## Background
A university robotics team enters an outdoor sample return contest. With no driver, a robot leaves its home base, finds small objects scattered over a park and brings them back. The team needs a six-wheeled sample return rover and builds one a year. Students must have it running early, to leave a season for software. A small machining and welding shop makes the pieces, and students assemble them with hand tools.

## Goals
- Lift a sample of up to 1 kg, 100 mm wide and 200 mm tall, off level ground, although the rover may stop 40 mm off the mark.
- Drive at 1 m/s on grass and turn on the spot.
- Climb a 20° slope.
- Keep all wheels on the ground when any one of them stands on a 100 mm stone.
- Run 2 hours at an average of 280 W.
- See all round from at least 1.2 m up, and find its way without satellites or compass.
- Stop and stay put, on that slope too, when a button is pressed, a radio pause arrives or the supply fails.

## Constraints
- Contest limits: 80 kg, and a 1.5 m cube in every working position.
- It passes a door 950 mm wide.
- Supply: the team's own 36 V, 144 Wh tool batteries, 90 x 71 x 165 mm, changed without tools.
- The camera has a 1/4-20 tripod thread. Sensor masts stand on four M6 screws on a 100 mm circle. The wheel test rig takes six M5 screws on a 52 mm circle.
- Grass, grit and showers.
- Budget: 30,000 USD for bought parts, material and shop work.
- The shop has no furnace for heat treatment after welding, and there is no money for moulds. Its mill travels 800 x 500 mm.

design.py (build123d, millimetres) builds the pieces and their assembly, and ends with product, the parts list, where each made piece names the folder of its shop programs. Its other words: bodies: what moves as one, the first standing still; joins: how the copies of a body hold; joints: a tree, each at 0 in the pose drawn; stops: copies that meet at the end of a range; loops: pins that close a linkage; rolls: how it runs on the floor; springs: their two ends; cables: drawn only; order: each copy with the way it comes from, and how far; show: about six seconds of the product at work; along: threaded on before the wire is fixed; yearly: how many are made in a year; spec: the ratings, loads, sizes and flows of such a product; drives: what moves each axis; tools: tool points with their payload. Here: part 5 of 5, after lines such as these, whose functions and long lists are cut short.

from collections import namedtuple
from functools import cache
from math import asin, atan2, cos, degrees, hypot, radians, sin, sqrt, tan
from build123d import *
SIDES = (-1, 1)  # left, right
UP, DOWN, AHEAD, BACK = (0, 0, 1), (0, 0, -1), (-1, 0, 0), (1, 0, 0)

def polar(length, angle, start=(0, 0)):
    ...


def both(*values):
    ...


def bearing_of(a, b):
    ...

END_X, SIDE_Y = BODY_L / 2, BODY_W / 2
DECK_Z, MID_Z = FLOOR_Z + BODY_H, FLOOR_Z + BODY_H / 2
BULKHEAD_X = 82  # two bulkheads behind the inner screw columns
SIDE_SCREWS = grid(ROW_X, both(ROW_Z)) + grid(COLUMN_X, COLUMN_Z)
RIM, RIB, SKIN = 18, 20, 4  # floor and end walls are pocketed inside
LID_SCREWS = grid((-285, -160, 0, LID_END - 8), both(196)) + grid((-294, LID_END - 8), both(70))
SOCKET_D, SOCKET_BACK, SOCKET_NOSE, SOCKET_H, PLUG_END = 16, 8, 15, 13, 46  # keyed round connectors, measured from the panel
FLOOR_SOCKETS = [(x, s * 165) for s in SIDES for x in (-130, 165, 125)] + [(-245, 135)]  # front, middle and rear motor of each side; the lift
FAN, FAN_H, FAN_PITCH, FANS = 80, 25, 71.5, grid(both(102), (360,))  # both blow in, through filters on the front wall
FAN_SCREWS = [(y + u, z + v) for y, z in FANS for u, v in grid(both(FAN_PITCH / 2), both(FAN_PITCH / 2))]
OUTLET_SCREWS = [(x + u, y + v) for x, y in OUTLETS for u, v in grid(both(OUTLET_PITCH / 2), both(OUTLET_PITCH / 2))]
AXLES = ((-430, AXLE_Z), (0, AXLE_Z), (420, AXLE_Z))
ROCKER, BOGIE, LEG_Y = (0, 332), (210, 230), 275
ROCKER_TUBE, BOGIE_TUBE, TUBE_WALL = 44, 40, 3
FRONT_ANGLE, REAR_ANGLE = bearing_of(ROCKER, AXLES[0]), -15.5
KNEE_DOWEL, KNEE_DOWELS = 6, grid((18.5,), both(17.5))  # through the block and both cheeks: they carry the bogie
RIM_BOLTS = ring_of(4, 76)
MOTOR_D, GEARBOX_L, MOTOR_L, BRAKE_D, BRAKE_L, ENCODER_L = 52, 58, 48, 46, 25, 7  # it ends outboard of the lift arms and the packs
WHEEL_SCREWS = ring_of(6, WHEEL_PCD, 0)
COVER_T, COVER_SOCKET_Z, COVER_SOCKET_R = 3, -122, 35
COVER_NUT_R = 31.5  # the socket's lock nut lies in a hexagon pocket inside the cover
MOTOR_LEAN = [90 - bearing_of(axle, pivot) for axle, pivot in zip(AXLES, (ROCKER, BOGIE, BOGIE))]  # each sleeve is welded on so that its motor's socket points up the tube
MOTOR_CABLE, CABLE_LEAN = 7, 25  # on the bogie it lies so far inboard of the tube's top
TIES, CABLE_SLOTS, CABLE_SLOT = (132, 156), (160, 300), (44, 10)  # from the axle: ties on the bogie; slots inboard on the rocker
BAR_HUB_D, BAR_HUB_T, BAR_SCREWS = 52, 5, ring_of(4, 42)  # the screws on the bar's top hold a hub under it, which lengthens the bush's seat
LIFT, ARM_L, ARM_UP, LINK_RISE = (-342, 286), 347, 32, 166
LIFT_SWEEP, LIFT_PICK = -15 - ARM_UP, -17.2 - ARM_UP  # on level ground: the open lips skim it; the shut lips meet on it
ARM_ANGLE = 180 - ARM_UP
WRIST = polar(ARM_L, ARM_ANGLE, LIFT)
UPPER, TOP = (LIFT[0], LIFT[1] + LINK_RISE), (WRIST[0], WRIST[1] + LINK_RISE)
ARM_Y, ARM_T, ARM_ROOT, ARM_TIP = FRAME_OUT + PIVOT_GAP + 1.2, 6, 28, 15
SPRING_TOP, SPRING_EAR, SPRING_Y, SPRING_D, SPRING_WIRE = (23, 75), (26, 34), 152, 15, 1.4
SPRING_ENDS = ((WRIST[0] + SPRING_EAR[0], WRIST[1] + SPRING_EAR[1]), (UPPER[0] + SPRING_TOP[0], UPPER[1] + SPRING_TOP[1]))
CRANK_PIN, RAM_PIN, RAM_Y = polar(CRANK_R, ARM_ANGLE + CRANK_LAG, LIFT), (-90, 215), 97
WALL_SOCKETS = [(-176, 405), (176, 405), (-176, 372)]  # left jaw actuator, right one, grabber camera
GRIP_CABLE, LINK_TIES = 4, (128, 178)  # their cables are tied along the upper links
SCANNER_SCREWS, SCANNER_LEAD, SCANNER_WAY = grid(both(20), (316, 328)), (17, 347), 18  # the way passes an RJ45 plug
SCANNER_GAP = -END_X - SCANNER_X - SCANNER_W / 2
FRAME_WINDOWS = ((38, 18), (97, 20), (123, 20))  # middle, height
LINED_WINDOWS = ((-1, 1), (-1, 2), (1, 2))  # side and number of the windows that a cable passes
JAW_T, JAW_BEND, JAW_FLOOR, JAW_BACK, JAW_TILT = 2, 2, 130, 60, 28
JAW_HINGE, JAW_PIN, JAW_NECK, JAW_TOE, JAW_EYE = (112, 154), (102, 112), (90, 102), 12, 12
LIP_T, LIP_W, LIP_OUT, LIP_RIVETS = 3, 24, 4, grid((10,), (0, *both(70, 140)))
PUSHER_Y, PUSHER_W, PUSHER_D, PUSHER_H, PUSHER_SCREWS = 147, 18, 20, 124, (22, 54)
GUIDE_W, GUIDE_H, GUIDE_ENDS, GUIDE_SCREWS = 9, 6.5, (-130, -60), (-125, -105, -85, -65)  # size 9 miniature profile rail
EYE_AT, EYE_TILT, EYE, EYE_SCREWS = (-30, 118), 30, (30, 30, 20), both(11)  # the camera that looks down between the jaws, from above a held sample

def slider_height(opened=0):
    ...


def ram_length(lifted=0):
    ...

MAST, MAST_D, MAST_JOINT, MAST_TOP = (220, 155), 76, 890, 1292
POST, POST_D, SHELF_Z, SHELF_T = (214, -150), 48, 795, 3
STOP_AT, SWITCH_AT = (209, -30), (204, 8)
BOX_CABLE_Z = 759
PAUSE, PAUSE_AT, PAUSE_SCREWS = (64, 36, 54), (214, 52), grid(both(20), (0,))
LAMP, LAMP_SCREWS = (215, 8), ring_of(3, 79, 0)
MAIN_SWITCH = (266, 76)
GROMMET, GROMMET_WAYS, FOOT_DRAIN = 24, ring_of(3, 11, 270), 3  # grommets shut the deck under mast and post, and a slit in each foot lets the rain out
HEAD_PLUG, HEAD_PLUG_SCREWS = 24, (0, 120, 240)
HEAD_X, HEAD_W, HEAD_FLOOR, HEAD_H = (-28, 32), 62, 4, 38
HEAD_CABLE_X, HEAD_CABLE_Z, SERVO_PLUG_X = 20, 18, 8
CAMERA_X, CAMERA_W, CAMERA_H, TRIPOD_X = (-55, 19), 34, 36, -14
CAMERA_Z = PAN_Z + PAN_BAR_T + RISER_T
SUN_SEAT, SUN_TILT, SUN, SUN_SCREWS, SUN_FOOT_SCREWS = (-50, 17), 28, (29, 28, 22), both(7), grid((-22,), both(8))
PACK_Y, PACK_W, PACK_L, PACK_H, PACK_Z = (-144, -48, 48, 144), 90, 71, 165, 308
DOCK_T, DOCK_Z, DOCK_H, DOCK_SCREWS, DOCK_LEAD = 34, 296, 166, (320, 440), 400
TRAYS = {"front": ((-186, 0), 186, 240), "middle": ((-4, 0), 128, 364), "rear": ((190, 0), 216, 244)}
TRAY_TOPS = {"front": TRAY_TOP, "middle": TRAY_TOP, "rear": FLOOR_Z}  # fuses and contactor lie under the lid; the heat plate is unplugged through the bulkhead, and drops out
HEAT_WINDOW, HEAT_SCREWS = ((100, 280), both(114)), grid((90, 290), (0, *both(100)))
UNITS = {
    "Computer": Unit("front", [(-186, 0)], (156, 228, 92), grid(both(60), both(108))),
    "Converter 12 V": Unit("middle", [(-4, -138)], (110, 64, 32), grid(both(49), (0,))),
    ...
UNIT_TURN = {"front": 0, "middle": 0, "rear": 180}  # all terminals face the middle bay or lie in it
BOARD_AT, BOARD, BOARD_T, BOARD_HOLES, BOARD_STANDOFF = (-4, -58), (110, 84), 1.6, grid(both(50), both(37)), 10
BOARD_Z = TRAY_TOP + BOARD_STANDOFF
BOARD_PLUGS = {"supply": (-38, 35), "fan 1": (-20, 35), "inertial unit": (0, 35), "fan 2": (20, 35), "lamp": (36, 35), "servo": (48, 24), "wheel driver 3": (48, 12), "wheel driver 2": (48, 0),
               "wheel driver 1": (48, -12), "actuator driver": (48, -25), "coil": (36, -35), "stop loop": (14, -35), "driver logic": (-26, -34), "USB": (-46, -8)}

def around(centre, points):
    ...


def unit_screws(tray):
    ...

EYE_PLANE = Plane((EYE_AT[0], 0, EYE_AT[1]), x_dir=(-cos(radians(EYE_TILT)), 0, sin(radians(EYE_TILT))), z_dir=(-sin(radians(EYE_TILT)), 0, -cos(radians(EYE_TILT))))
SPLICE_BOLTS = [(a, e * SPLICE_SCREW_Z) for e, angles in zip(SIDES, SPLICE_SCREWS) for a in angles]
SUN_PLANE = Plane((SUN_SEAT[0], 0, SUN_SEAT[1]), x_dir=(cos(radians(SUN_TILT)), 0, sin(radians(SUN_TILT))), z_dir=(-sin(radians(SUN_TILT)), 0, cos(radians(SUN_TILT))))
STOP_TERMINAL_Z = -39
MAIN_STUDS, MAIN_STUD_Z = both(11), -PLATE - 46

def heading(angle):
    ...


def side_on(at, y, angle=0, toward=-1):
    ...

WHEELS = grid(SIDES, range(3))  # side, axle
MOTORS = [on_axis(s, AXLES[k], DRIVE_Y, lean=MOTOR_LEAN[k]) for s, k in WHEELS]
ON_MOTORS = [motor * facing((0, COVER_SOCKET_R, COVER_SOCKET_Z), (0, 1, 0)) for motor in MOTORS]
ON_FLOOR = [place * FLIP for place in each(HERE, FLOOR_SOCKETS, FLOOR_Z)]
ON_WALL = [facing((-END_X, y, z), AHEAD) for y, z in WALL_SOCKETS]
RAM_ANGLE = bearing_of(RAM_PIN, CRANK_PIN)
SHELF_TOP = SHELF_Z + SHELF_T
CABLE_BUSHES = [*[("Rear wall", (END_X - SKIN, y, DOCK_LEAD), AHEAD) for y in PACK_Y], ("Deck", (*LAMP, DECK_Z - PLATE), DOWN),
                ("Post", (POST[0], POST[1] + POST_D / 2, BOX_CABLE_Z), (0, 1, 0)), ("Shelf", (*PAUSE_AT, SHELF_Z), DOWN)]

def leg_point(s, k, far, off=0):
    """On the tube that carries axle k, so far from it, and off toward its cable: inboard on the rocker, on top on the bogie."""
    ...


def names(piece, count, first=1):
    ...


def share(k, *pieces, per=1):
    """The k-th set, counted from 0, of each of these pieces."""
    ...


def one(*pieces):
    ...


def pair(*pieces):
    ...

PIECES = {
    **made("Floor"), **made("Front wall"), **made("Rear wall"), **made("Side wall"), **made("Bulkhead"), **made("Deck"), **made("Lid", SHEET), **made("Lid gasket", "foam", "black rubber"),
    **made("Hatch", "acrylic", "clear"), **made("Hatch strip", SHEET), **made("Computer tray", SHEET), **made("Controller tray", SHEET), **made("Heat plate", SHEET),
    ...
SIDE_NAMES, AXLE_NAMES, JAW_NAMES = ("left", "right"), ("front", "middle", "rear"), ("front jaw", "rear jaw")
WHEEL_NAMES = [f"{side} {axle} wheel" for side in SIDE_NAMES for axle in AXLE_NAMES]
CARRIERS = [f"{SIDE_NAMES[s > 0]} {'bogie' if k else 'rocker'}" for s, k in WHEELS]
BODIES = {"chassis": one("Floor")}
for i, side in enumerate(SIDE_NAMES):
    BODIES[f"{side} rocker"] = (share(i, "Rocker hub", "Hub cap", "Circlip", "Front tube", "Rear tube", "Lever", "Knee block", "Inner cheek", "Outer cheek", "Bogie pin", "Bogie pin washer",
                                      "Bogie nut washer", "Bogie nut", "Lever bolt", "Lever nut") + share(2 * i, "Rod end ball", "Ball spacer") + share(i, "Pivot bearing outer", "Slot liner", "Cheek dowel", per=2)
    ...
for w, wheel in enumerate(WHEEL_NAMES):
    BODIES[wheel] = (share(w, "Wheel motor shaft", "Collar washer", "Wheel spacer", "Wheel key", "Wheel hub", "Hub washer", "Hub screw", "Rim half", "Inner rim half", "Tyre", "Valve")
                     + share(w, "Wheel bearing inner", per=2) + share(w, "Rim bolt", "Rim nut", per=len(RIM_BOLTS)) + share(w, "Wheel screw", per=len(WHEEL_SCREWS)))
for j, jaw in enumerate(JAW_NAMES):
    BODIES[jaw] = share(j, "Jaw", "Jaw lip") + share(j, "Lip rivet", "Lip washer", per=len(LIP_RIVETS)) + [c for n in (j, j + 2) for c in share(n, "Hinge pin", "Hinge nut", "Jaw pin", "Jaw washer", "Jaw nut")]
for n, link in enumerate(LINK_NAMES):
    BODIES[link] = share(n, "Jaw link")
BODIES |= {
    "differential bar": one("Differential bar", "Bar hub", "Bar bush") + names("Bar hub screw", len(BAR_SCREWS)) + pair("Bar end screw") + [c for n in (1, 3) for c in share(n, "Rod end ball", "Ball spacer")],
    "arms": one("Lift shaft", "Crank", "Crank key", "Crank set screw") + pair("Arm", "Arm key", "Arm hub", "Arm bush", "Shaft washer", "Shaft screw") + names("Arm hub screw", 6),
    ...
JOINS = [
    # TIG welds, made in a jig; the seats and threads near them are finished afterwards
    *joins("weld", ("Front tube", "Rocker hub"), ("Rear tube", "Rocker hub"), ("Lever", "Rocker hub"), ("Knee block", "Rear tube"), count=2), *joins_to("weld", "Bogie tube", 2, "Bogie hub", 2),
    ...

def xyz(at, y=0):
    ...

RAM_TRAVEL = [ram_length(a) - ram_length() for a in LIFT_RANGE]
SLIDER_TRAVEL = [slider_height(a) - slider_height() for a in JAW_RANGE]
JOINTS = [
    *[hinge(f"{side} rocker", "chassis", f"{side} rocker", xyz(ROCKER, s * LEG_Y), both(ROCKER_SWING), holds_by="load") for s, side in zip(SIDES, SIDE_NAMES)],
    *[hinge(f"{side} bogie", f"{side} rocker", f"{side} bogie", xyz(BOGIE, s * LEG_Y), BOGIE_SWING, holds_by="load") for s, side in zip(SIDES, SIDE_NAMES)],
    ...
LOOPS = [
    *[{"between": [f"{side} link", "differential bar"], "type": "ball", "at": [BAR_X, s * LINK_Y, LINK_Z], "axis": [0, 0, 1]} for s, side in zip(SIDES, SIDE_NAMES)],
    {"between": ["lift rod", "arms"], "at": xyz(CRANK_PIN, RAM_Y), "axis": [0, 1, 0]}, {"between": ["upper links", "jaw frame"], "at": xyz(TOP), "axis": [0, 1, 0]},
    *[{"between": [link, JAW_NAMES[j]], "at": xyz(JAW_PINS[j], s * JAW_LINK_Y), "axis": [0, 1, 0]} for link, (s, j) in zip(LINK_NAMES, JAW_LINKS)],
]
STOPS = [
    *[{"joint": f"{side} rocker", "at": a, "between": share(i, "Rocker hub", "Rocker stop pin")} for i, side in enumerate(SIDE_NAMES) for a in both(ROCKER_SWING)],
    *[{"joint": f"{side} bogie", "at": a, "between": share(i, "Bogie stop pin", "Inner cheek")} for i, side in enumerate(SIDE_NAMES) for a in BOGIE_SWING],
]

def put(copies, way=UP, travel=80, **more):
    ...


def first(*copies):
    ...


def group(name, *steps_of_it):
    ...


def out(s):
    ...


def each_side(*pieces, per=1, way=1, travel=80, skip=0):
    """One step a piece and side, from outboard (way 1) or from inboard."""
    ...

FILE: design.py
def drive_steps(w, s):
    """A gear motor, its hub and its wheel go on a welded sleeve."""
    motor, cover, wheel, a, b = f"gear motor {w + 1}", f"cover {w + 1}", f"wheel {w + 1}", out(s), out(-s)
    up_tube = 90 - MOTOR_LEAN[w % 3]
    return [
        group(motor, first(*share(w, "Wheel gearbox", "Wheel motor", "Wheel brake", "Wheel encoder", "Wheel motor shaft")), put(share(w, "Collar washer"), a, 40), put(share(w, "Wheel key"), (-s, 0, 0), 20)),
        put([f"@{motor}"], b, 140), put(share(w, "Motor screw", per=4), a, 60),
        group(cover, first(*share(w, "Motor cover")), {"put": share(w, "Cover nut"), "path": [list(Vector(heading(up_tube)) * -COVER_NUT_R), list(Vector(a) * 60)]},
              put(share(w, "Motor socket"), heading(up_tube), 20)),
        put([f"@{cover}"], b, 110), put(share(w, "Motor end ring"), b, 20), put(share(w, "Cover screw", per=2), b, 20), put(share(w, "Motor plug"), heading(up_tube), 20),
        put(share(2 * w, "Wheel bearing outer", "Wheel bearing inner"), a, 40), put(share(w, "Wheel spacer"), a, 40), put(share(2 * w + 1, "Wheel bearing outer", "Wheel bearing inner"), a, 40),
        put(share(w, "Wheel seal"), a, 30), put(share(w, "Wheel hub"), a, 50), put(share(w, "Hub washer"), a, 20), put(share(w, "Hub screw"), a, 40),
        group(wheel, first(*share(w, "Rim half")), put(share(w, "Valve"), DOWN, 12), put(share(w, "Tyre"), b, 100), put(share(w, "Inner rim half"), b, 60),
              put(share(w, "Rim bolt", per=len(RIM_BOLTS)), a, 60), put(share(w, "Rim nut", per=len(RIM_BOLTS)), b, 60)),
        put([f"@{wheel}"], a, 100), put(share(w, "Wheel screw", per=len(WHEEL_SCREWS)), a, 60),
    ]


def leg_steps(i, s):
    side, a, b = SIDE_NAMES[i], out(s), out(-s)
    to_axles = [heading(bearing_of(BOGIE, axle)) for axle in AXLES[1:]]
    return [
        group(f"{side} bogie", first(*share(i, "Bogie hub")),
              *[put([piece], way) for k, way in enumerate(to_axles) for piece in (f"Bogie tube-{2 * i + k + 1}", f"Motor sleeve-{3 * i + k + 2}")],
              put([f"Bogie bush-{2 * i + 1}"], b, 30), put([f"Bogie bush-{2 * i + 2}"], a, 30), put(share(i, "Bogie stop pin"), b, 30)),
        group(f"{side} leg", first(*share(i, "Rocker hub")), put(share(i, "Front tube"), heading(FRONT_ANGLE)), put(share(3 * i, "Motor sleeve"), heading(FRONT_ANGLE)),
              put(share(i, "Rear tube"), heading(REAR_ANGLE)), put(share(i, "Knee block"), heading(REAR_ANGLE)), put(share(i, "Lever")), put(share(i, "Slot liner", per=2), b, 20),
              put(share(2 * i, "Pivot bearing outer", "Pivot bearing inner"), a), put(share(i, "Bearing spacer"), a), put(share(2 * i + 1, "Pivot bearing outer", "Pivot bearing inner"), a),
              put(share(i, "Circlip"), a, 20),
              put(share(i, "Cheek dowel", per=len(KNEE_DOWELS)), a), put(share(i, "Inner cheek"), b), put(share(2 * i, "Cheek screw", per=3), b, 30), put([f"@{side} bogie"], a, 150),
              put(share(i, "Outer cheek"), a), put(share(2 * i + 1, "Cheek screw", per=3), a, 30),
              put(share(i, "Bogie pin washer"), a), put(share(i, "Bogie pin"), a, 100), put(share(i, "Bogie nut washer"), b, 30), put(share(i, "Bogie nut"), b, 30),
              *[step for k in range(3) for step in drive_steps(3 * i + k, s)]),
        group(f"{side} pivot", first(*share(i, "Pivot boss")), put(share(i, "Pivot shaft"), b, 100), put(share(i, "Rocker stop pin"), a, 30)),
        put([f"@{side} pivot"], a, 30), put(share(i, "Boss screw", per=4), a, 30),
        put([f"@{side} leg"], a, 300), put(share(i, "Pivot washer"), a, 30), put(share(i, "Pivot screw"), a, 40), put(share(i, "Hub cap"), a, 20),
        group(f"{side} link", first(*share(i, "Link rod")), *[put(share(2 * i + e, *pieces), way, 30) for e, way in enumerate((AHEAD, BACK)) for pieces in (("Jam nut",), ("Rod end", "Rod end ball"))]),
        put(share(i, "Lever bolt"), a, 40), put(share(2 * i, "Ball spacer"), b, 25), put([f"@{side} link"], b, 25), put(share(i, "Lever nut"), b, 15),
        put(share(2 * i + 1, "Ball spacer"), a, 30), put(share(i, "Bar end screw"), DOWN, 30),
    ]


def bushes_in(*walls):
    return [put([f"Cable bush-{n}"], way, 10) for n, (wall, _, way) in enumerate(CABLE_BUSHES, 1) if wall in walls]


def tray_steps(k, tray, piece):
    done = sum(len(unit_screws(t)) for t in list(TRAYS)[:k])
    units = [c for name, unit in UNITS.items() if unit.tray == tray for c in names(name, len(unit.places))]
    board = [put(names("Board standoff", 4)), put(one("Controller board")), put(names("Board screw", 4))] if tray == "middle" else []
    fitted = group(f"{tray} tray", first(*one(piece)), put(units), put(names("Unit screw", len(unit_screws(tray)), done + 1), travel=120), *board)
    way, screws = (DOWN, names("Heat plate screw", len(HEAT_SCREWS))) if tray == "rear" else (UP, share(k, "Tray screw", per=4))
    return [fitted, put([f"@{tray} tray"], way), put(screws, way, 120)]


PANEL_UP, PANEL_DOWN = heading(90 - ARM_UP), heading(-90 - ARM_UP)
ORDER = [
    first("Floor-1"), put(one("Actuator lug"), DOWN), put(pair("Lug screw")), put(pair("Outlet filter"), DOWN), put(names("Outlet screw", len(OUTLET_SCREWS))),
    group("front", first("Front wall-1"), put(one("Scanner bush"), BACK, 10), put(names("Wall socket", len(WALL_SOCKETS)), AHEAD, 30),
          put(pair("Fan"), BACK), put(pair("Inlet filter"), AHEAD), put(names("Fan washer", len(FAN_SCREWS)), BACK), put(names("Fan screw", len(FAN_SCREWS)), BACK)),
    put(["@front"], AHEAD), put(names("End screw", 8)[::2], AHEAD, 30),
    *[group(f"{side} bearing", first(*share(i, "Shaft bracket")), put(share(i, "Shaft bush"), out(s), 30)) for i, (s, side) in enumerate(zip(SIDES, SIDE_NAMES))],
    group("lift shaft", first("Lift shaft-1"), put(one("Crank key"), heading(ARM_ANGLE), 20), put(one("Crank"), out(-1), 200), put(one("Crank set screw"), heading(ARM_ANGLE), 20),
          *[put([f"@{side} bearing"], out(s), 60) for s, side in zip(SIDES, SIDE_NAMES)]),
    put(["@lift shaft"], AHEAD), put(pair("Link bracket"), AHEAD), put(names("Bracket screw", 8), BACK, 30),
    put(one("Scanner bracket"), AHEAD), put(one("Scanner", "Scanner window"), AHEAD), put(names("Scanner screw", 4), BACK),
    put(names("Floor socket", len(FLOOR_SOCKETS)), DOWN), put(names("Socket nut", len(FLOOR_SOCKETS))), put(names("Tray standoff", 8)), put(names("Standoff screw", 8), DOWN),
    *tray_steps(0, "front", "Computer tray"), *tray_steps(1, "middle", "Controller tray"), *tray_steps(2, "rear", "Heat plate"),
    group("rear", first("Rear wall-1"), *bushes_in("Rear wall"), put(pair("Strap anchor"), BACK), put(names("Anchor screw", 4), BACK, 20), put(names("Battery dock", 4), BACK), put(names("Dock screw", 8), AHEAD, 20)),
    put(["@rear"], BACK), put(names("End screw", 8, 9)[::2], BACK, 30), put(pair("Bulkhead"), travel=220),
    group("bar", first("Differential bar-1"), put(one("Bar hub"), DOWN, 30), put(one("Bar bush"), DOWN, 30), put(names("Bar hub screw", len(BAR_SCREWS)), UP, 30)),
    group("deck", first("Deck-1"), *bushes_in("Deck"), put(pair("Deck grommet"), UP, 20), put(one("Main switch"), DOWN, 40), put(one("Main switch nut"), UP, 30), put(one("Main switch key"), UP, 20),
          put(one("Main switch screw")), put(one("Bar post")), put(["@bar"]), put(one("Bar washer")), put(one("Bar bolt")), put(one("Deck washer"), DOWN), put(one("Bar nut"), DOWN)),
    put(["@deck"]), put(names("End screw", 8)[1::2], AHEAD, 30), put(names("End screw", 8, 9)[1::2], BACK, 30),
    *each_side("Side wall"), *each_side("Side screw", per=len(SIDE_SCREWS), travel=30),
    *leg_steps(0, -1), *leg_steps(1, 1),

    put(one("Lift actuator", "Lift actuator rod"), DOWN), put(pair("Actuator pin"), out(-1), 40), put(pair("Actuator nut"), out(1), 15),
    *[group(f"{side} slider", first(*share(i, "Jaw actuator", "Jaw actuator rod")), put(share(i, "Slider"), DOWN), put(share(i, "Slider nut"), DOWN),
            put(share(i, "Slider washer", per=2), out(s), 20), put(share(i, "Jaw link", per=2), out(s), 20), put(share(i, "Slider pin", per=2), out(s), 20))
      for i, (s, side) in enumerate(zip(SIDES, SIDE_NAMES))],
    *[group(f"{side} frame", first(*share(i, "Frame plate")), put(share(i, "Hinge bush", per=2), out(-s), 20), put(share(i, "Actuator spacer", per=2), out(-s), 20),
            put([f"Window liner-{n}" for n, (at, _) in enumerate(LINED_WINDOWS, 1) if at == s], out(s), 20),
            put(share(i, "Guide rail", "Guide carriage"), out(-s), 20), put(share(i, "Guide screw", per=len(GUIDE_SCREWS)), out(s), 20),
            put([f"@{side} slider"], out(-s)), put(share(i, "Carriage screw", per=4), out(-s), 30), put(share(i, "Actuator screw", per=2), out(s), 30))
      for i, (s, side) in enumerate(zip(SIDES, SIDE_NAMES))],
    *[group(jaw, first(*share(j, "Jaw")), put(share(j, "Jaw lip"), heading(e * JAW_TILT - 90), 20),
            *[put(share(j, piece, per=len(LIP_RIVETS)), heading(e * JAW_TILT - 90), 20) for piece in ("Lip washer", "Lip rivet")])
      for j, (e, jaw) in enumerate(zip(SIDES, JAW_NAMES))],
    group("grabber camera", first("Camera bracket-1"), put(one("Grabber camera"), EYE_PLANE.z_dir, 20), put(pair("Grabber camera screw"), -EYE_PLANE.z_dir, 30)),
    group("grabber", first("@left frame"), put(pair("Cross rod"), out(1)), put(["@right frame"], out(1)),
          put(["@grabber camera"], AHEAD), put(pair("Camera bracket screw"), AHEAD, 30), *each_side("Cross rod screw", per=2, travel=30),
          *[put([f"@{jaw}"], (e, 0, 0), 200) for e, jaw in zip(SIDES, JAW_NAMES)], *each_side("Hinge pin", per=2, travel=30), *each_side("Hinge nut", per=2, way=-1, travel=20),
          *[put([c for n in (j, j + 2) for c in share(n, "Jaw washer")], (e, 0, 0), 60) for j, e in enumerate(SIDES)],
          *each_side("Jaw pin", per=2, way=-1, travel=20), *each_side("Jaw nut", per=2, travel=20)),
    put(pair("Arm key"), heading(ARM_ANGLE), 20),
    *[group(f"{side} arm", first(*share(i, "Arm")), put(share(i, "Arm bush"), out(-s), 20), put(share(i, "Arm hub"), out(s), 20), put(share(i, "Arm hub screw", per=3), out(s), 20))
      for i, (s, side) in enumerate(zip(SIDES, SIDE_NAMES))],
    *[put([f"@{side} arm"], out(s), 40) for s, side in zip(SIDES, SIDE_NAMES)], *each_side("Shaft washer", "Shaft screw", travel=20),
    put(["@grabber"], AHEAD, 400), put(pair("Pivot spacer"), AHEAD, 40), put(pair("Frame nut"), AHEAD, 30), *each_side("Arm pin", travel=40),
    *[group(f"{side} upper link", first(*share(i, "Upper link")), put(share(2 * i, "Link bush", per=2), out(-s), 20), put(share(2 * i + 1, "Link bush", per=2), out(s), 20))
      for i, (s, side) in enumerate(zip(SIDES, SIDE_NAMES))],
    *each_side("Pivot spacer", skip=2, travel=20), *each_side("Pivot spacer", skip=4, travel=20),
    *[put([f"@{side} upper link"], out(s), 40) for s, side in zip(SIDES, SIDE_NAMES)], *each_side("Link pin", travel=50), *each_side("Link pin", skip=2, travel=50),
    put(pair("Balance spring")), *each_side("Spring pin", way=-1, travel=30), *each_side("Spring pin", way=-1, skip=2, travel=30),
    *each_side("Frame nut", way=-1, skip=2, travel=15), *each_side("Spring nut", travel=15),
    put(pair("Panel rail"), PANEL_UP), put(one("Panel"), PANEL_UP), put(names("Panel washer", 4), PANEL_UP), put(names("Panel bolt", 4), PANEL_UP),
    put(names("Panel washer", 4, 5), PANEL_DOWN, 15), put(names("Panel nut", 4), PANEL_DOWN, 15),

    group("lid", first("Lid-1"), put(one("Hatch")), put(pair("Hatch strip")), put(names("Hatch screw", 4))),
    put(names("Floor plug", len(FLOOR_SOCKETS)), DOWN, 20), put(names("Wall plug", len(WALL_SOCKETS)), AHEAD, 20),
    put(one("Lid gasket"), travel=120), put(["@lid"], travel=120), put(names("Lid screw", len(LID_SCREWS))),
    put(one("Lamp base", "Lamp lens"), travel=120), put(names("Lamp screw", 3), travel=120),
    group("mast", first("Mast foot-1"), put(one("Mast"))), put(["@mast"]), put(names("Foot screw", 4)),
    group("post", first("Post foot-1"), put(one("Post")), put(one("Shelf"))), put(["@post"]), put(names("Foot screw", 4, 5)), *bushes_in("Post", "Shelf"),
    put(one("Shelf angle"), AHEAD), put(names("Shelf bolt", 3)), put(names("Shelf nut", 3), DOWN, 30), put(one("U-bolt"), BACK, 100), put(pair("U-bolt nut"), AHEAD, 30),
    put(one("Ranging radio", "Pause receiver")), put(names("Radio screw", 4), DOWN, 20), *[put(share(n, "Antenna plug", "Antenna"), out(-1), 20) for n in range(2)],
    put(one("Stop button", "Stop button head")), put(one("Stop button nut"), DOWN, 30), put(one("Stop contacts"), DOWN, 30), put(one("Drive switch"), DOWN, 30), put(one("Switch nut"), UP, 20),
    put(one("Stop box"), DOWN, 90), put(names("Stop box screw", 4)),
    group("sun sensor", first("Sun bracket-1"), put(one("Sun sensor"), SUN_PLANE.z_dir, 20), put(pair("Sun sensor screw"), -SUN_PLANE.z_dir, 30)),
    group("camera", first("Camera-1"), put(one("Camera lens"), AHEAD, 20), put(one("Camera riser"), DOWN), put(one("Tripod screw"), DOWN), put(["@sun sensor"]), put(pair("Sun bracket screw"))),
    group("pan bearing", first("Pan plate-1"), put(one("Pan bearing outer", "Pan bearing inner")), put(one("Pan hub"))),
    group("head", first("Head base-1"), put(one("Pan servo", "Pan servo horn")), *each_side("Servo screw", per=2, travel=30), put(["@pan bearing"]), put(names("Pan plate screw", 4)),
          put(one("Pan bar")), put(pair("Horn screw")), put(one("Pan nose"), AHEAD), put(pair("Nose screw"), AHEAD), put(["@camera"]), put(pair("Riser screw"))),
    put(one("Mast splice")), put(one("Upper mast")), *[put(share(n, "Splice screw"), (*polar(1, a), 0), 20) for n, (a, _) in enumerate(SPLICE_BOLTS)],
    put(["@head"]), *[put(share(n, "Mast screw"), (*polar(1, a), 0), 20) for n, a in enumerate(HEAD_PLUG_SCREWS)],
    *[put(share(n, "Battery", "Battery frame"), travel=180) for n in range(4)], {"put": ["Battery strap-1"], "in_place": "threaded"},
    {"put": names("Cable tie", 4 * len(TIES)) + names("Link tie", 2 * len(LINK_TIES)), "in_place": "tied"},
]

# ---- Cables: the 36 V power is wired with single cores, red for plus; each other cable holds both poles, and the signals, of what it reaches
BEND, PACK_LEAD = 3.6, 3.4  # radius of a bend, in diameters; 2.5 mm2 silicone core
LOOP_Z, HEAD_LOOP = 194, ((46, HEAD_CABLE_Z), (59, -14), (90, -14))  # the slack of the motor cables hangs under the floor, that of the head's behind the mast
RED, GREY = "red rubber", "grey rubber"


def on(body, *points):
    return [(body, Vector(p)) for p in points]


def cable(d, corners, finish="black rubber"):
    """Runs from the first corner to the last, and rounds those between."""
    ways = [(b[1] - a[1]).normalized() for a, b in zip(corners, corners[1:])]
    through = [(*corners[0], ways[0])]
    for (body, at), before, after in zip(corners[1:], ways, ways[1:]):
        reach = BEND * d * tan(radians(before.get_angle(after)) / 2)
        through += [(body, at - before * reach, before), (body, at + after * reach, after)] if reach > 0.1 else [(body, at, after)]
    through.append((*corners[-1], ways[-1]))
    return {"d": d, "finish": finish, "through": [[body, list(at), list(way)] for body, at, way in through]}


def terminal(name, y=0, copy=0):
    unit = UNITS[name]
    length, _, height = unit.size
    x = polar(length / 2 - (5.5 if name == "Computer" else 15.5), UNIT_TURN[unit.tray])[0]
    return Vector(*around(unit.places[copy], [(x, y)])[0], TRAY_TOPS[unit.tray] + height + 6)


def plug(name):
    return Vector(*around(BOARD_AT, [BOARD_PLUGS[name]])[0], BOARD_Z + BOARD_T)


def arch(start, end, z, *by):
    """Up or down from start to height z, along by these (x, y), and up or down to end."""
    start, end = Vector(start), Vector(end)
    return on("chassis", start, *[(x, y, z) for x, y in [(start.X, start.Y), *by, (end.X, end.Y)]], end)


def inside(d, start, end, z, *by, finish="black rubber"):
    return cable(d, arch(start, end, z, *by), finish)


def ends_of(connector):
    """Where the wires leave the back of a socket, and the cable its plug."""
    return [(connector * Pos(0, 0, z)).position for z in (-SOCKET_BACK, PLUG_END)]


def motor_cables(w):
    """From the driver to the floor, from plug to plug along the leg, and from the cover's socket to the motor. The front plugs are crimped on after threading the tube."""
    (s, k), leg = WHEELS[w], CARRIERS[w]
    rocker, (x, y), on_tube = f"{SIDE_NAMES[s > 0]} rocker", FLOOR_SOCKETS[w], (BOGIE_TUBE + MOTOR_CABLE) / 2 + 0.3
    (in_cover, at_motor), (in_floor, at_floor) = ends_of(ON_MOTORS[w]), ends_of(ON_FLOOR[w])
    way = on(leg, at_motor, (ON_MOTORS[w] * Pos(0, 0, PLUG_END + 24)).position)
    if k == 0:
        enter, leave = CABLE_SLOTS
        way += on(leg, leg_point(s, 0, enter + 14), leg_point(s, 0, leave - 14), leg_point(s, 0, leave + 14, 38)) + on("chassis", (x, s * 226, LOOP_Z))
    else:
        way += on(leg, *[leg_point(s, k, far, on_tube) for far in (TIES[0] - 24, TIES[1] + 26)])
        if k == 1:
            way += on(leg, (164, s * 214, 206)) + on("chassis", (x + 58, s * 218, LOOP_Z), (x + 58, y, LOOP_Z))
        else:
            way += on(rocker, (252, s * 258, 292), (205, s * 231, 304), (150, s * 231, 250)) + on("chassis", (x, s * 218, LOOP_Z))
    along = [(112, y)] if k == 0 else []
    return [inside(MOTOR_CABLE, in_floor, terminal("Wheel driver", s * 18, k), 410 + 10 * k, *along), cable(MOTOR_CABLE, way + on("chassis", (x, y, LOOP_Z), at_floor)),
            cable(MOTOR_CABLE, on(leg, in_cover, (MOTORS[w] * Pos(0, BRAKE_D / 2, COVER_SOCKET_Z)).position))]


def pack_cable(n, pole):
    beside = pole * (PACK_LEAD + 0.05) / 2
    y, end = PACK_Y[n] + beside, terminal("Battery combiner", 12 + 7.2 * n + beside)
    return cable(PACK_LEAD, on("chassis", (END_X, y, DOCK_LEAD), (288, y, DOCK_LEAD), (200, end.Y, DOCK_LEAD), (end.X, end.Y, DOCK_LEAD), end), RED if pole > 0 else "black rubber")


def grabber_cables(n, start, lane, under, window_at, *on_frame):
    """From a terminal to the front wall's socket, and from its plug along an upper link and through a window of the frame."""
    (y, z), (inner, outer) = WALL_SOCKETS[n], ends_of(ON_WALL[n])
    s = 1 if y > 0 else -1
    link = lambda far, below=under: Vector(*xyz(polar(below, -90 - ARM_UP, polar(far, ARM_ANGLE, UPPER)), s * (ARM_Y - GRIP_CABLE / 2 - 0.4)))
    sag = under + WALL_SOCKETS[0][1] - z  # a lower socket needs a deeper loop, to keep slack at the top of the lift
    way = on("chassis", outer, outer + Vector(AHEAD) * 12) + on("upper links", link(40, 66 + sag), link(84, 40 + sag), link(110), link(ARM_L - 86), link(ARM_L - 76, 52 + 3 * under))
    way += on("jaw frame", *[(WRIST[0] + u, s * out, WRIST[1] + w) for u, out, w in ((0, 212, window_at), *on_frame)])
    return [cable(GRIP_CABLE, arch(start, (-272, y, z), 410, *lane)[:-2] + on("chassis", (-272, y, z), inner), GREY), cable(GRIP_CABLE, way, GREY)]


def grip_cables(s):
    w = FRAME_WINDOWS[2][0]
    return grabber_cables(s > 0, terminal("Actuator driver", s * 16), [(110, s * 140), (-240, s * 140)], -2.1, w, (0, PUSHER_Y, w), (-26, PUSHER_Y, w - 22), (-26, PUSHER_Y, 50), (-PUSHER_D / 2, PUSHER_Y, 50))


def through_deck(start, tube, way, z, *by):
    """From a terminal to one lip of the grommet under the mast or the post, and on up."""
    return arch(start, (*around(tube, GROMMET_WAYS)[way], DECK_Z + 60), z, *by)


def head_cable(d, y, port, lip, end):
    """Up the mast, out of the back of the head, and in a loop to what turns on it."""
    head = lambda x, z: (MAST[0] + x, MAST[1] + y, MAST_TOP + z)
    way = through_deck(terminal("Computer", port), MAST, lip, 444 - d, (-60, MAST[1] + y))
    way += on("chassis", head(HEAD_CABLE_X - 14, -90), head(HEAD_CABLE_X, -40), head(HEAD_CABLE_X, HEAD_CABLE_Z), *[head(*p) for p in HEAD_LOOP])
    return cable(d, way + on("camera head", *[head(*p) for p in end]), GREY if d > 3 else "black rubber")


def stop_cable(d, start, lip, beside, end, z, *by):
    """Up the post, out through its bush, and into the stop box."""
    x, y = POST[0] + beside, POST[1]
    return cable(d, through_deck(start, POST, lip, z, *by) + on("chassis", (x, y, BOX_CABLE_Z), (x, y + 36, BOX_CABLE_Z), (end.X, end.Y - 30, BOX_CABLE_Z), end))


def across(y):
    """Where a cable passes a window of the rear bulkhead."""
    return BULKHEAD_X, y


RAM_LEAD, RAM_LOOP_Z = (side_on(RAM_PIN, RAM_Y, RAM_ANGLE) * Pos(95, 19, -38)).position, 174
RAM_IN, RAM_OUT = ends_of(ON_FLOOR[-1])
EYE_LEAD = EYE_PLANE.from_local_coords((0, 0, EYE[2] / 2))
SUN_LEAD = [polar(far, SUN_TILT, polar(5, SUN_TILT + 90, (SUN_SEAT[0], SUN_SEAT[1] + CAMERA_Z + CAMERA_H))) for far in (SUN[0] / 2 + 10, SUN[0] / 2)]
STOP_IN, STOP_OUT, STOP_COIL = [Vector(STOP_AT[0] + x, STOP_AT[1] + y, SHELF_TOP + STOP_TERMINAL_Z) for x, y in ((5, -13), (5, 13), (-5, -13))]
DRIVES_IN, DRIVES_OUT, GRABBER_IN, GRABBER_OUT = [terminal("Contactor", y) - Vector(x, 0, 0) for x, y in ((0, -11), (0, 11), (37, 11), (37, -11))]
COILS, MINUS = [terminal("Contactor", y) - Vector(18.5, 0, 6) for y in both(6)], terminal("Battery combiner", -18)
DRIVER_LANES = (-36, 28, 76)
CABLES = [
    *[pack_cable(n, pole) for n in range(4) for pole in (1, -1)],
    *[inside(7, terminal("Battery combiner", y), (MAIN_SWITCH[0], MAIN_SWITCH[1] + stud, DECK_Z + MAIN_STUD_Z), 384, finish=RED) for y, stud in zip((-3, 4.5), MAIN_STUDS)],
    inside(7, terminal("Battery combiner", -11), DRIVES_IN, 392, finish=RED),
    *[inside(6, DRIVES_OUT, terminal("Wheel driver", -6, k), 384 + 7 * k, across(y), finish=RED) for k, y in enumerate(DRIVER_LANES)],
    inside(6, DRIVES_OUT, terminal("Braking clamp"), 426, across(36), finish=RED),
    *[inside(6, MINUS, terminal("Wheel driver", 0, k), 360 + 7 * k, across(60 + 14 * k)) for k in range(3)],
    inside(6, MINUS, terminal("Braking clamp", 8), 358, across(104)),
    *[inside(3, plug("driver logic"), terminal("Wheel driver", 12, k), 402 + 4 * k, across(-60), finish=GREY) for k in range(3)],
    inside(5, terminal("Battery combiner", -26), terminal("Converter 12 V", 22), 374, (64, 60), (64, -70), finish=RED),
    inside(4, terminal("Battery combiner", -32), terminal("Converter 5 V", 16), 351, finish=RED),
    inside(6, terminal("Converter 12 V"), terminal("Fuse block", -18), 356, finish=RED),
    inside(4, terminal("Converter 5 V"), terminal("Fuse block", 18), 347, across(40), finish=RED),
    inside(5, terminal("Fuse block", -11), terminal("Computer", -36), 414, (-60, -36), finish=RED),
    inside(5, terminal("Fuse block", -5), GRABBER_IN, 380, finish=RED),
    inside(5, GRABBER_OUT, terminal("Actuator driver", -5), 388, across(-40), finish=RED),
    inside(4, terminal("Fuse block", 1), plug("supply"), 346, finish=RED),
    inside(3, terminal("Fuse block", 7), terminal("Inertial unit", 8), 342, finish=RED),
    inside(4, terminal("Fuse block", 13), terminal("Computer", 36), 410, finish=RED),
    inside(3, plug("inertial unit"), terminal("Inertial unit", -8), 332, finish=GREY),
    *[inside(3, plug(f"wheel driver {k + 1}"), terminal("Wheel driver", 6, k), 334 + 4 * k, across(plug(f"wheel driver {k + 1}").Y), finish=GREY) for k in range(3)],
    inside(3, plug("actuator driver"), terminal("Actuator driver", 5), 330, finish=GREY),
    inside(4, plug("USB"), terminal("Computer", -24), 408),
    inside(3, plug("coil"), COILS[0], 368),
    *[cable(3, arch(plug(f"fan {n + 1}"), (SKIN + FAN_H / 2 - END_X, y, z + FAN / 2), 424, (-60, y))) for n, (y, z) in enumerate(FANS)],
    inside(4, plug("lamp"), (*LAMP, DECK_Z), 446, (110, -30)),
    stop_cable(3.5, plug("stop loop"), 1, 1.6, STOP_IN, 444), stop_cable(3, COILS[1], 2, -1.85, STOP_COIL, 438, (40, -60)),
    cable(2, on("chassis", STOP_OUT, STOP_OUT + Vector(0, 11, 0), (SWITCH_AT[0] - 3, SWITCH_AT[1], BOX_CABLE_Z), (SWITCH_AT[0] - 3, SWITCH_AT[1], SHELF_TOP - 18)), RED),
    inside(4, (SWITCH_AT[0] + 3, SWITCH_AT[1], SHELF_TOP - 18), (*PAUSE_AT, SHELF_TOP), BOX_CABLE_Z),
    inside(5, terminal("Computer", -12), (*around(POST, GROMMET_WAYS)[0], SHELF_TOP), 432, (-60, POST[1] - 5)),
    cable(5, arch(terminal("Computer", 0), (-286, *SCANNER_LEAD), 420) + on("chassis", (-END_X - SCANNER_GAP, *SCANNER_LEAD))),

    cable(4, through_deck(plug("servo"), MAST, 0, 434, (110, -22)) + on("chassis", *[(MAST[0] + SERVO_PLUG_X, MAST[1] - 4, MAST_TOP + z) for z in (-90, HEAD_FLOOR)])),
    head_cable(4, 3, 12, 1, [(58, CAMERA_Z + 28), (CAMERA_X[1], CAMERA_Z + 28)]),
    head_cable(3, -2, 24, 2, [(56, CAMERA_Z + 38), (6, CAMERA_Z + 45), *SUN_LEAD]),
    inside(5, terminal("Actuator driver", 22), RAM_IN, 380, (110, 174), (-180, 174)),
    cable(5, arch(RAM_OUT, RAM_LEAD, RAM_LOOP_Z)[:-1] + on("lift actuator", RAM_LEAD)),
    *[part for s in SIDES for part in grip_cables(s)],
    *grabber_cables(2, terminal("Computer", -41), [(-225, -150)], 2.1, FRAME_WINDOWS[1][0], (0, 130, FRAME_WINDOWS[1][0]), (EYE_LEAD.X, 50, EYE_LEAD.Z), (EYE_LEAD.X, EYE[1] / 2, EYE_LEAD.Z)),
    *[part for w in range(6) for part in motor_cables(w)],
]

product = {
    "name": "Six-wheeled sample return rover",
    "yearly": 1,
    "pieces": PIECES,
    "bodies": BODIES,
    "joins": JOINS,
    "joints": JOINTS,
    "loops": LOOPS,
    "stops": STOPS,
    # 6 to 31 N each, which carries part of the empty grabber's weight. Each spring is listed with the jaw frame, but swings on both its pins
    "springs": [{"copy": f"Balance spring-{i + 1}", "from": ["jaw frame", xyz(SPRING_ENDS[0], s * SPRING_Y)], "to": ["chassis", xyz(SPRING_ENDS[1], s * SPRING_Y)]} for i, s in enumerate(SIDES)],
    "drives": [
        *[{"joint": wheel, "by": share(w, "Wheel gearbox", "Wheel motor shaft"), "rated": 10.5, "peak": 18, "speed": 600, "brake": True} for w, wheel in enumerate(WHEEL_NAMES)],
        {"joint": "lift", "by": one("Lift actuator", "Lift actuator rod"), "rated": 500, "peak": 750, "speed": 16, "brake": True},  # here and in the jaws, a self-locking screw holds the load
        *[{"joint": f"{side} grip", "by": share(i, "Jaw actuator", "Jaw actuator rod"), "rated": 200, "peak": 250, "speed": 8, "brake": True} for i, side in enumerate(SIDE_NAMES)],
        {"joint": "pan", "by": one("Pan servo", "Pan servo horn"), "rated": 1.5, "peak": 2, "speed": 60},
    ],
    "tools": [{"on": "Frame plate-1", "at": [WRIST[0], 0, WRIST[1] - JAW_HINGE[1]], "payload_kg": 1}],
    "rolls": {"along": list(AHEAD), "wheels": [[wheel, f"Tyre-{w + 1}"] for w, wheel in enumerate(WHEEL_NAMES)]},
    # 36 V: four packs in parallel, each through a 25 A fuse and an ideal diode of the combiner (2.5 mm2), then the main switch (10 mm2), which makes the rover dead.
    # 36 V switched, 51 A at peak: 60 A fuse, the contactor's first pole (10 mm2), three wheel drivers and the braking clamp (6 mm2), and back to the combiner's minus.
    # 12 V, 20 A, from its converter (10 A fuse) to the fuse block: computer 7.5 A (10 A fuse), controller board 2.5 A (4 A), and by the contactor's second pole the actuator driver, 8 A (10 A).
    # 5 V, 6 A, from its converter (2 A fuse) to the fuse block: the computer's USB ports (5 A fuse) and the inertial unit (1 A).
    # Wheel motors, brakes and encoders, held to 8.5 A by their drivers: one driver an axle, one 7 mm cable a motor, plugged in at the floor and at the cover.
    #   The drivers release the brakes from the switched 36 V, and only while the stop loop enables them, so springs close them at a stop or a pause, downhill too,
    #   and at a blown fuse or flat packs: 21 N m a wheel.
    # Lift and jaw actuators with their potentiometers, 4 A and 1.5 A: actuator driver; a plug at the floor, and two at the front wall for the cables along the upper links.
    # Controller board: serial lines, 12 V logic and enable to the drivers, SPI to the inertial unit, USB to the computer, bus and supply of the pan servo (up the mast),
    #   and switched outputs for lamp, fans and contactor coil. Stop loop, driver logic and coil have latching JST XA plugs and the servo a JST EH; only the first two fit each other, and they have the same pins.
    # Stop loop (up the post): the stop button's first contact, drive switch and the pause receiver's relay in series feed the coil, the servo and the enables of the wheel drivers and the actuator driver.
    #   The button's second contact lies in the coil's own lead, in a cable of its own, so that no single chafe defeats the stop.
    # Computer: mast camera and sun sensor (up the mast) and grabber camera (front wall) by USB; scanner (front wall) and ranging radio (up the post) by Ethernet with their 12 V.
    "cables": CABLES,
    "order": ORDER,
    "show": [
        {"move": {"roll": 500, "pan": 90}, "seconds": 1.2},
        {"move": {"pan": 0, "left grip": SLIDER_TRAVEL[1]}, "seconds": 0.7},
        {"move": {"lift": ram_length(LIFT_SWEEP) - ram_length()}, "seconds": 1.1},
        {"move": {"left grip": slider_height(-3) - slider_height()}, "seconds": 0.5},
        {"move": {"left grip": SLIDER_TRAVEL[0], "lift": ram_length(LIFT_PICK) - ram_length()}, "seconds": 0.5},
        {"move": {"lift": RAM_TRAVEL[1]}, "seconds": 1.2},
        {"move": {"roll": 0, "pan": -150}, "seconds": 1.2},
    ],
    "spec": {
        "grams": 71000, "size": [1350, 850, 1450], "volts": 36, "watts": 280, "run_hours": 2,
        "mates": [["Camera-1", "1/4-20"], ["Mast foot-1", "PCD 100"], ["Wheel hub-1", "PCD 52"]],
        "work": [{"drive": "lift", "by": "motor", "out": "arms", "travel": 69, "newtons": 30000, "rated": 500}],
    },
}
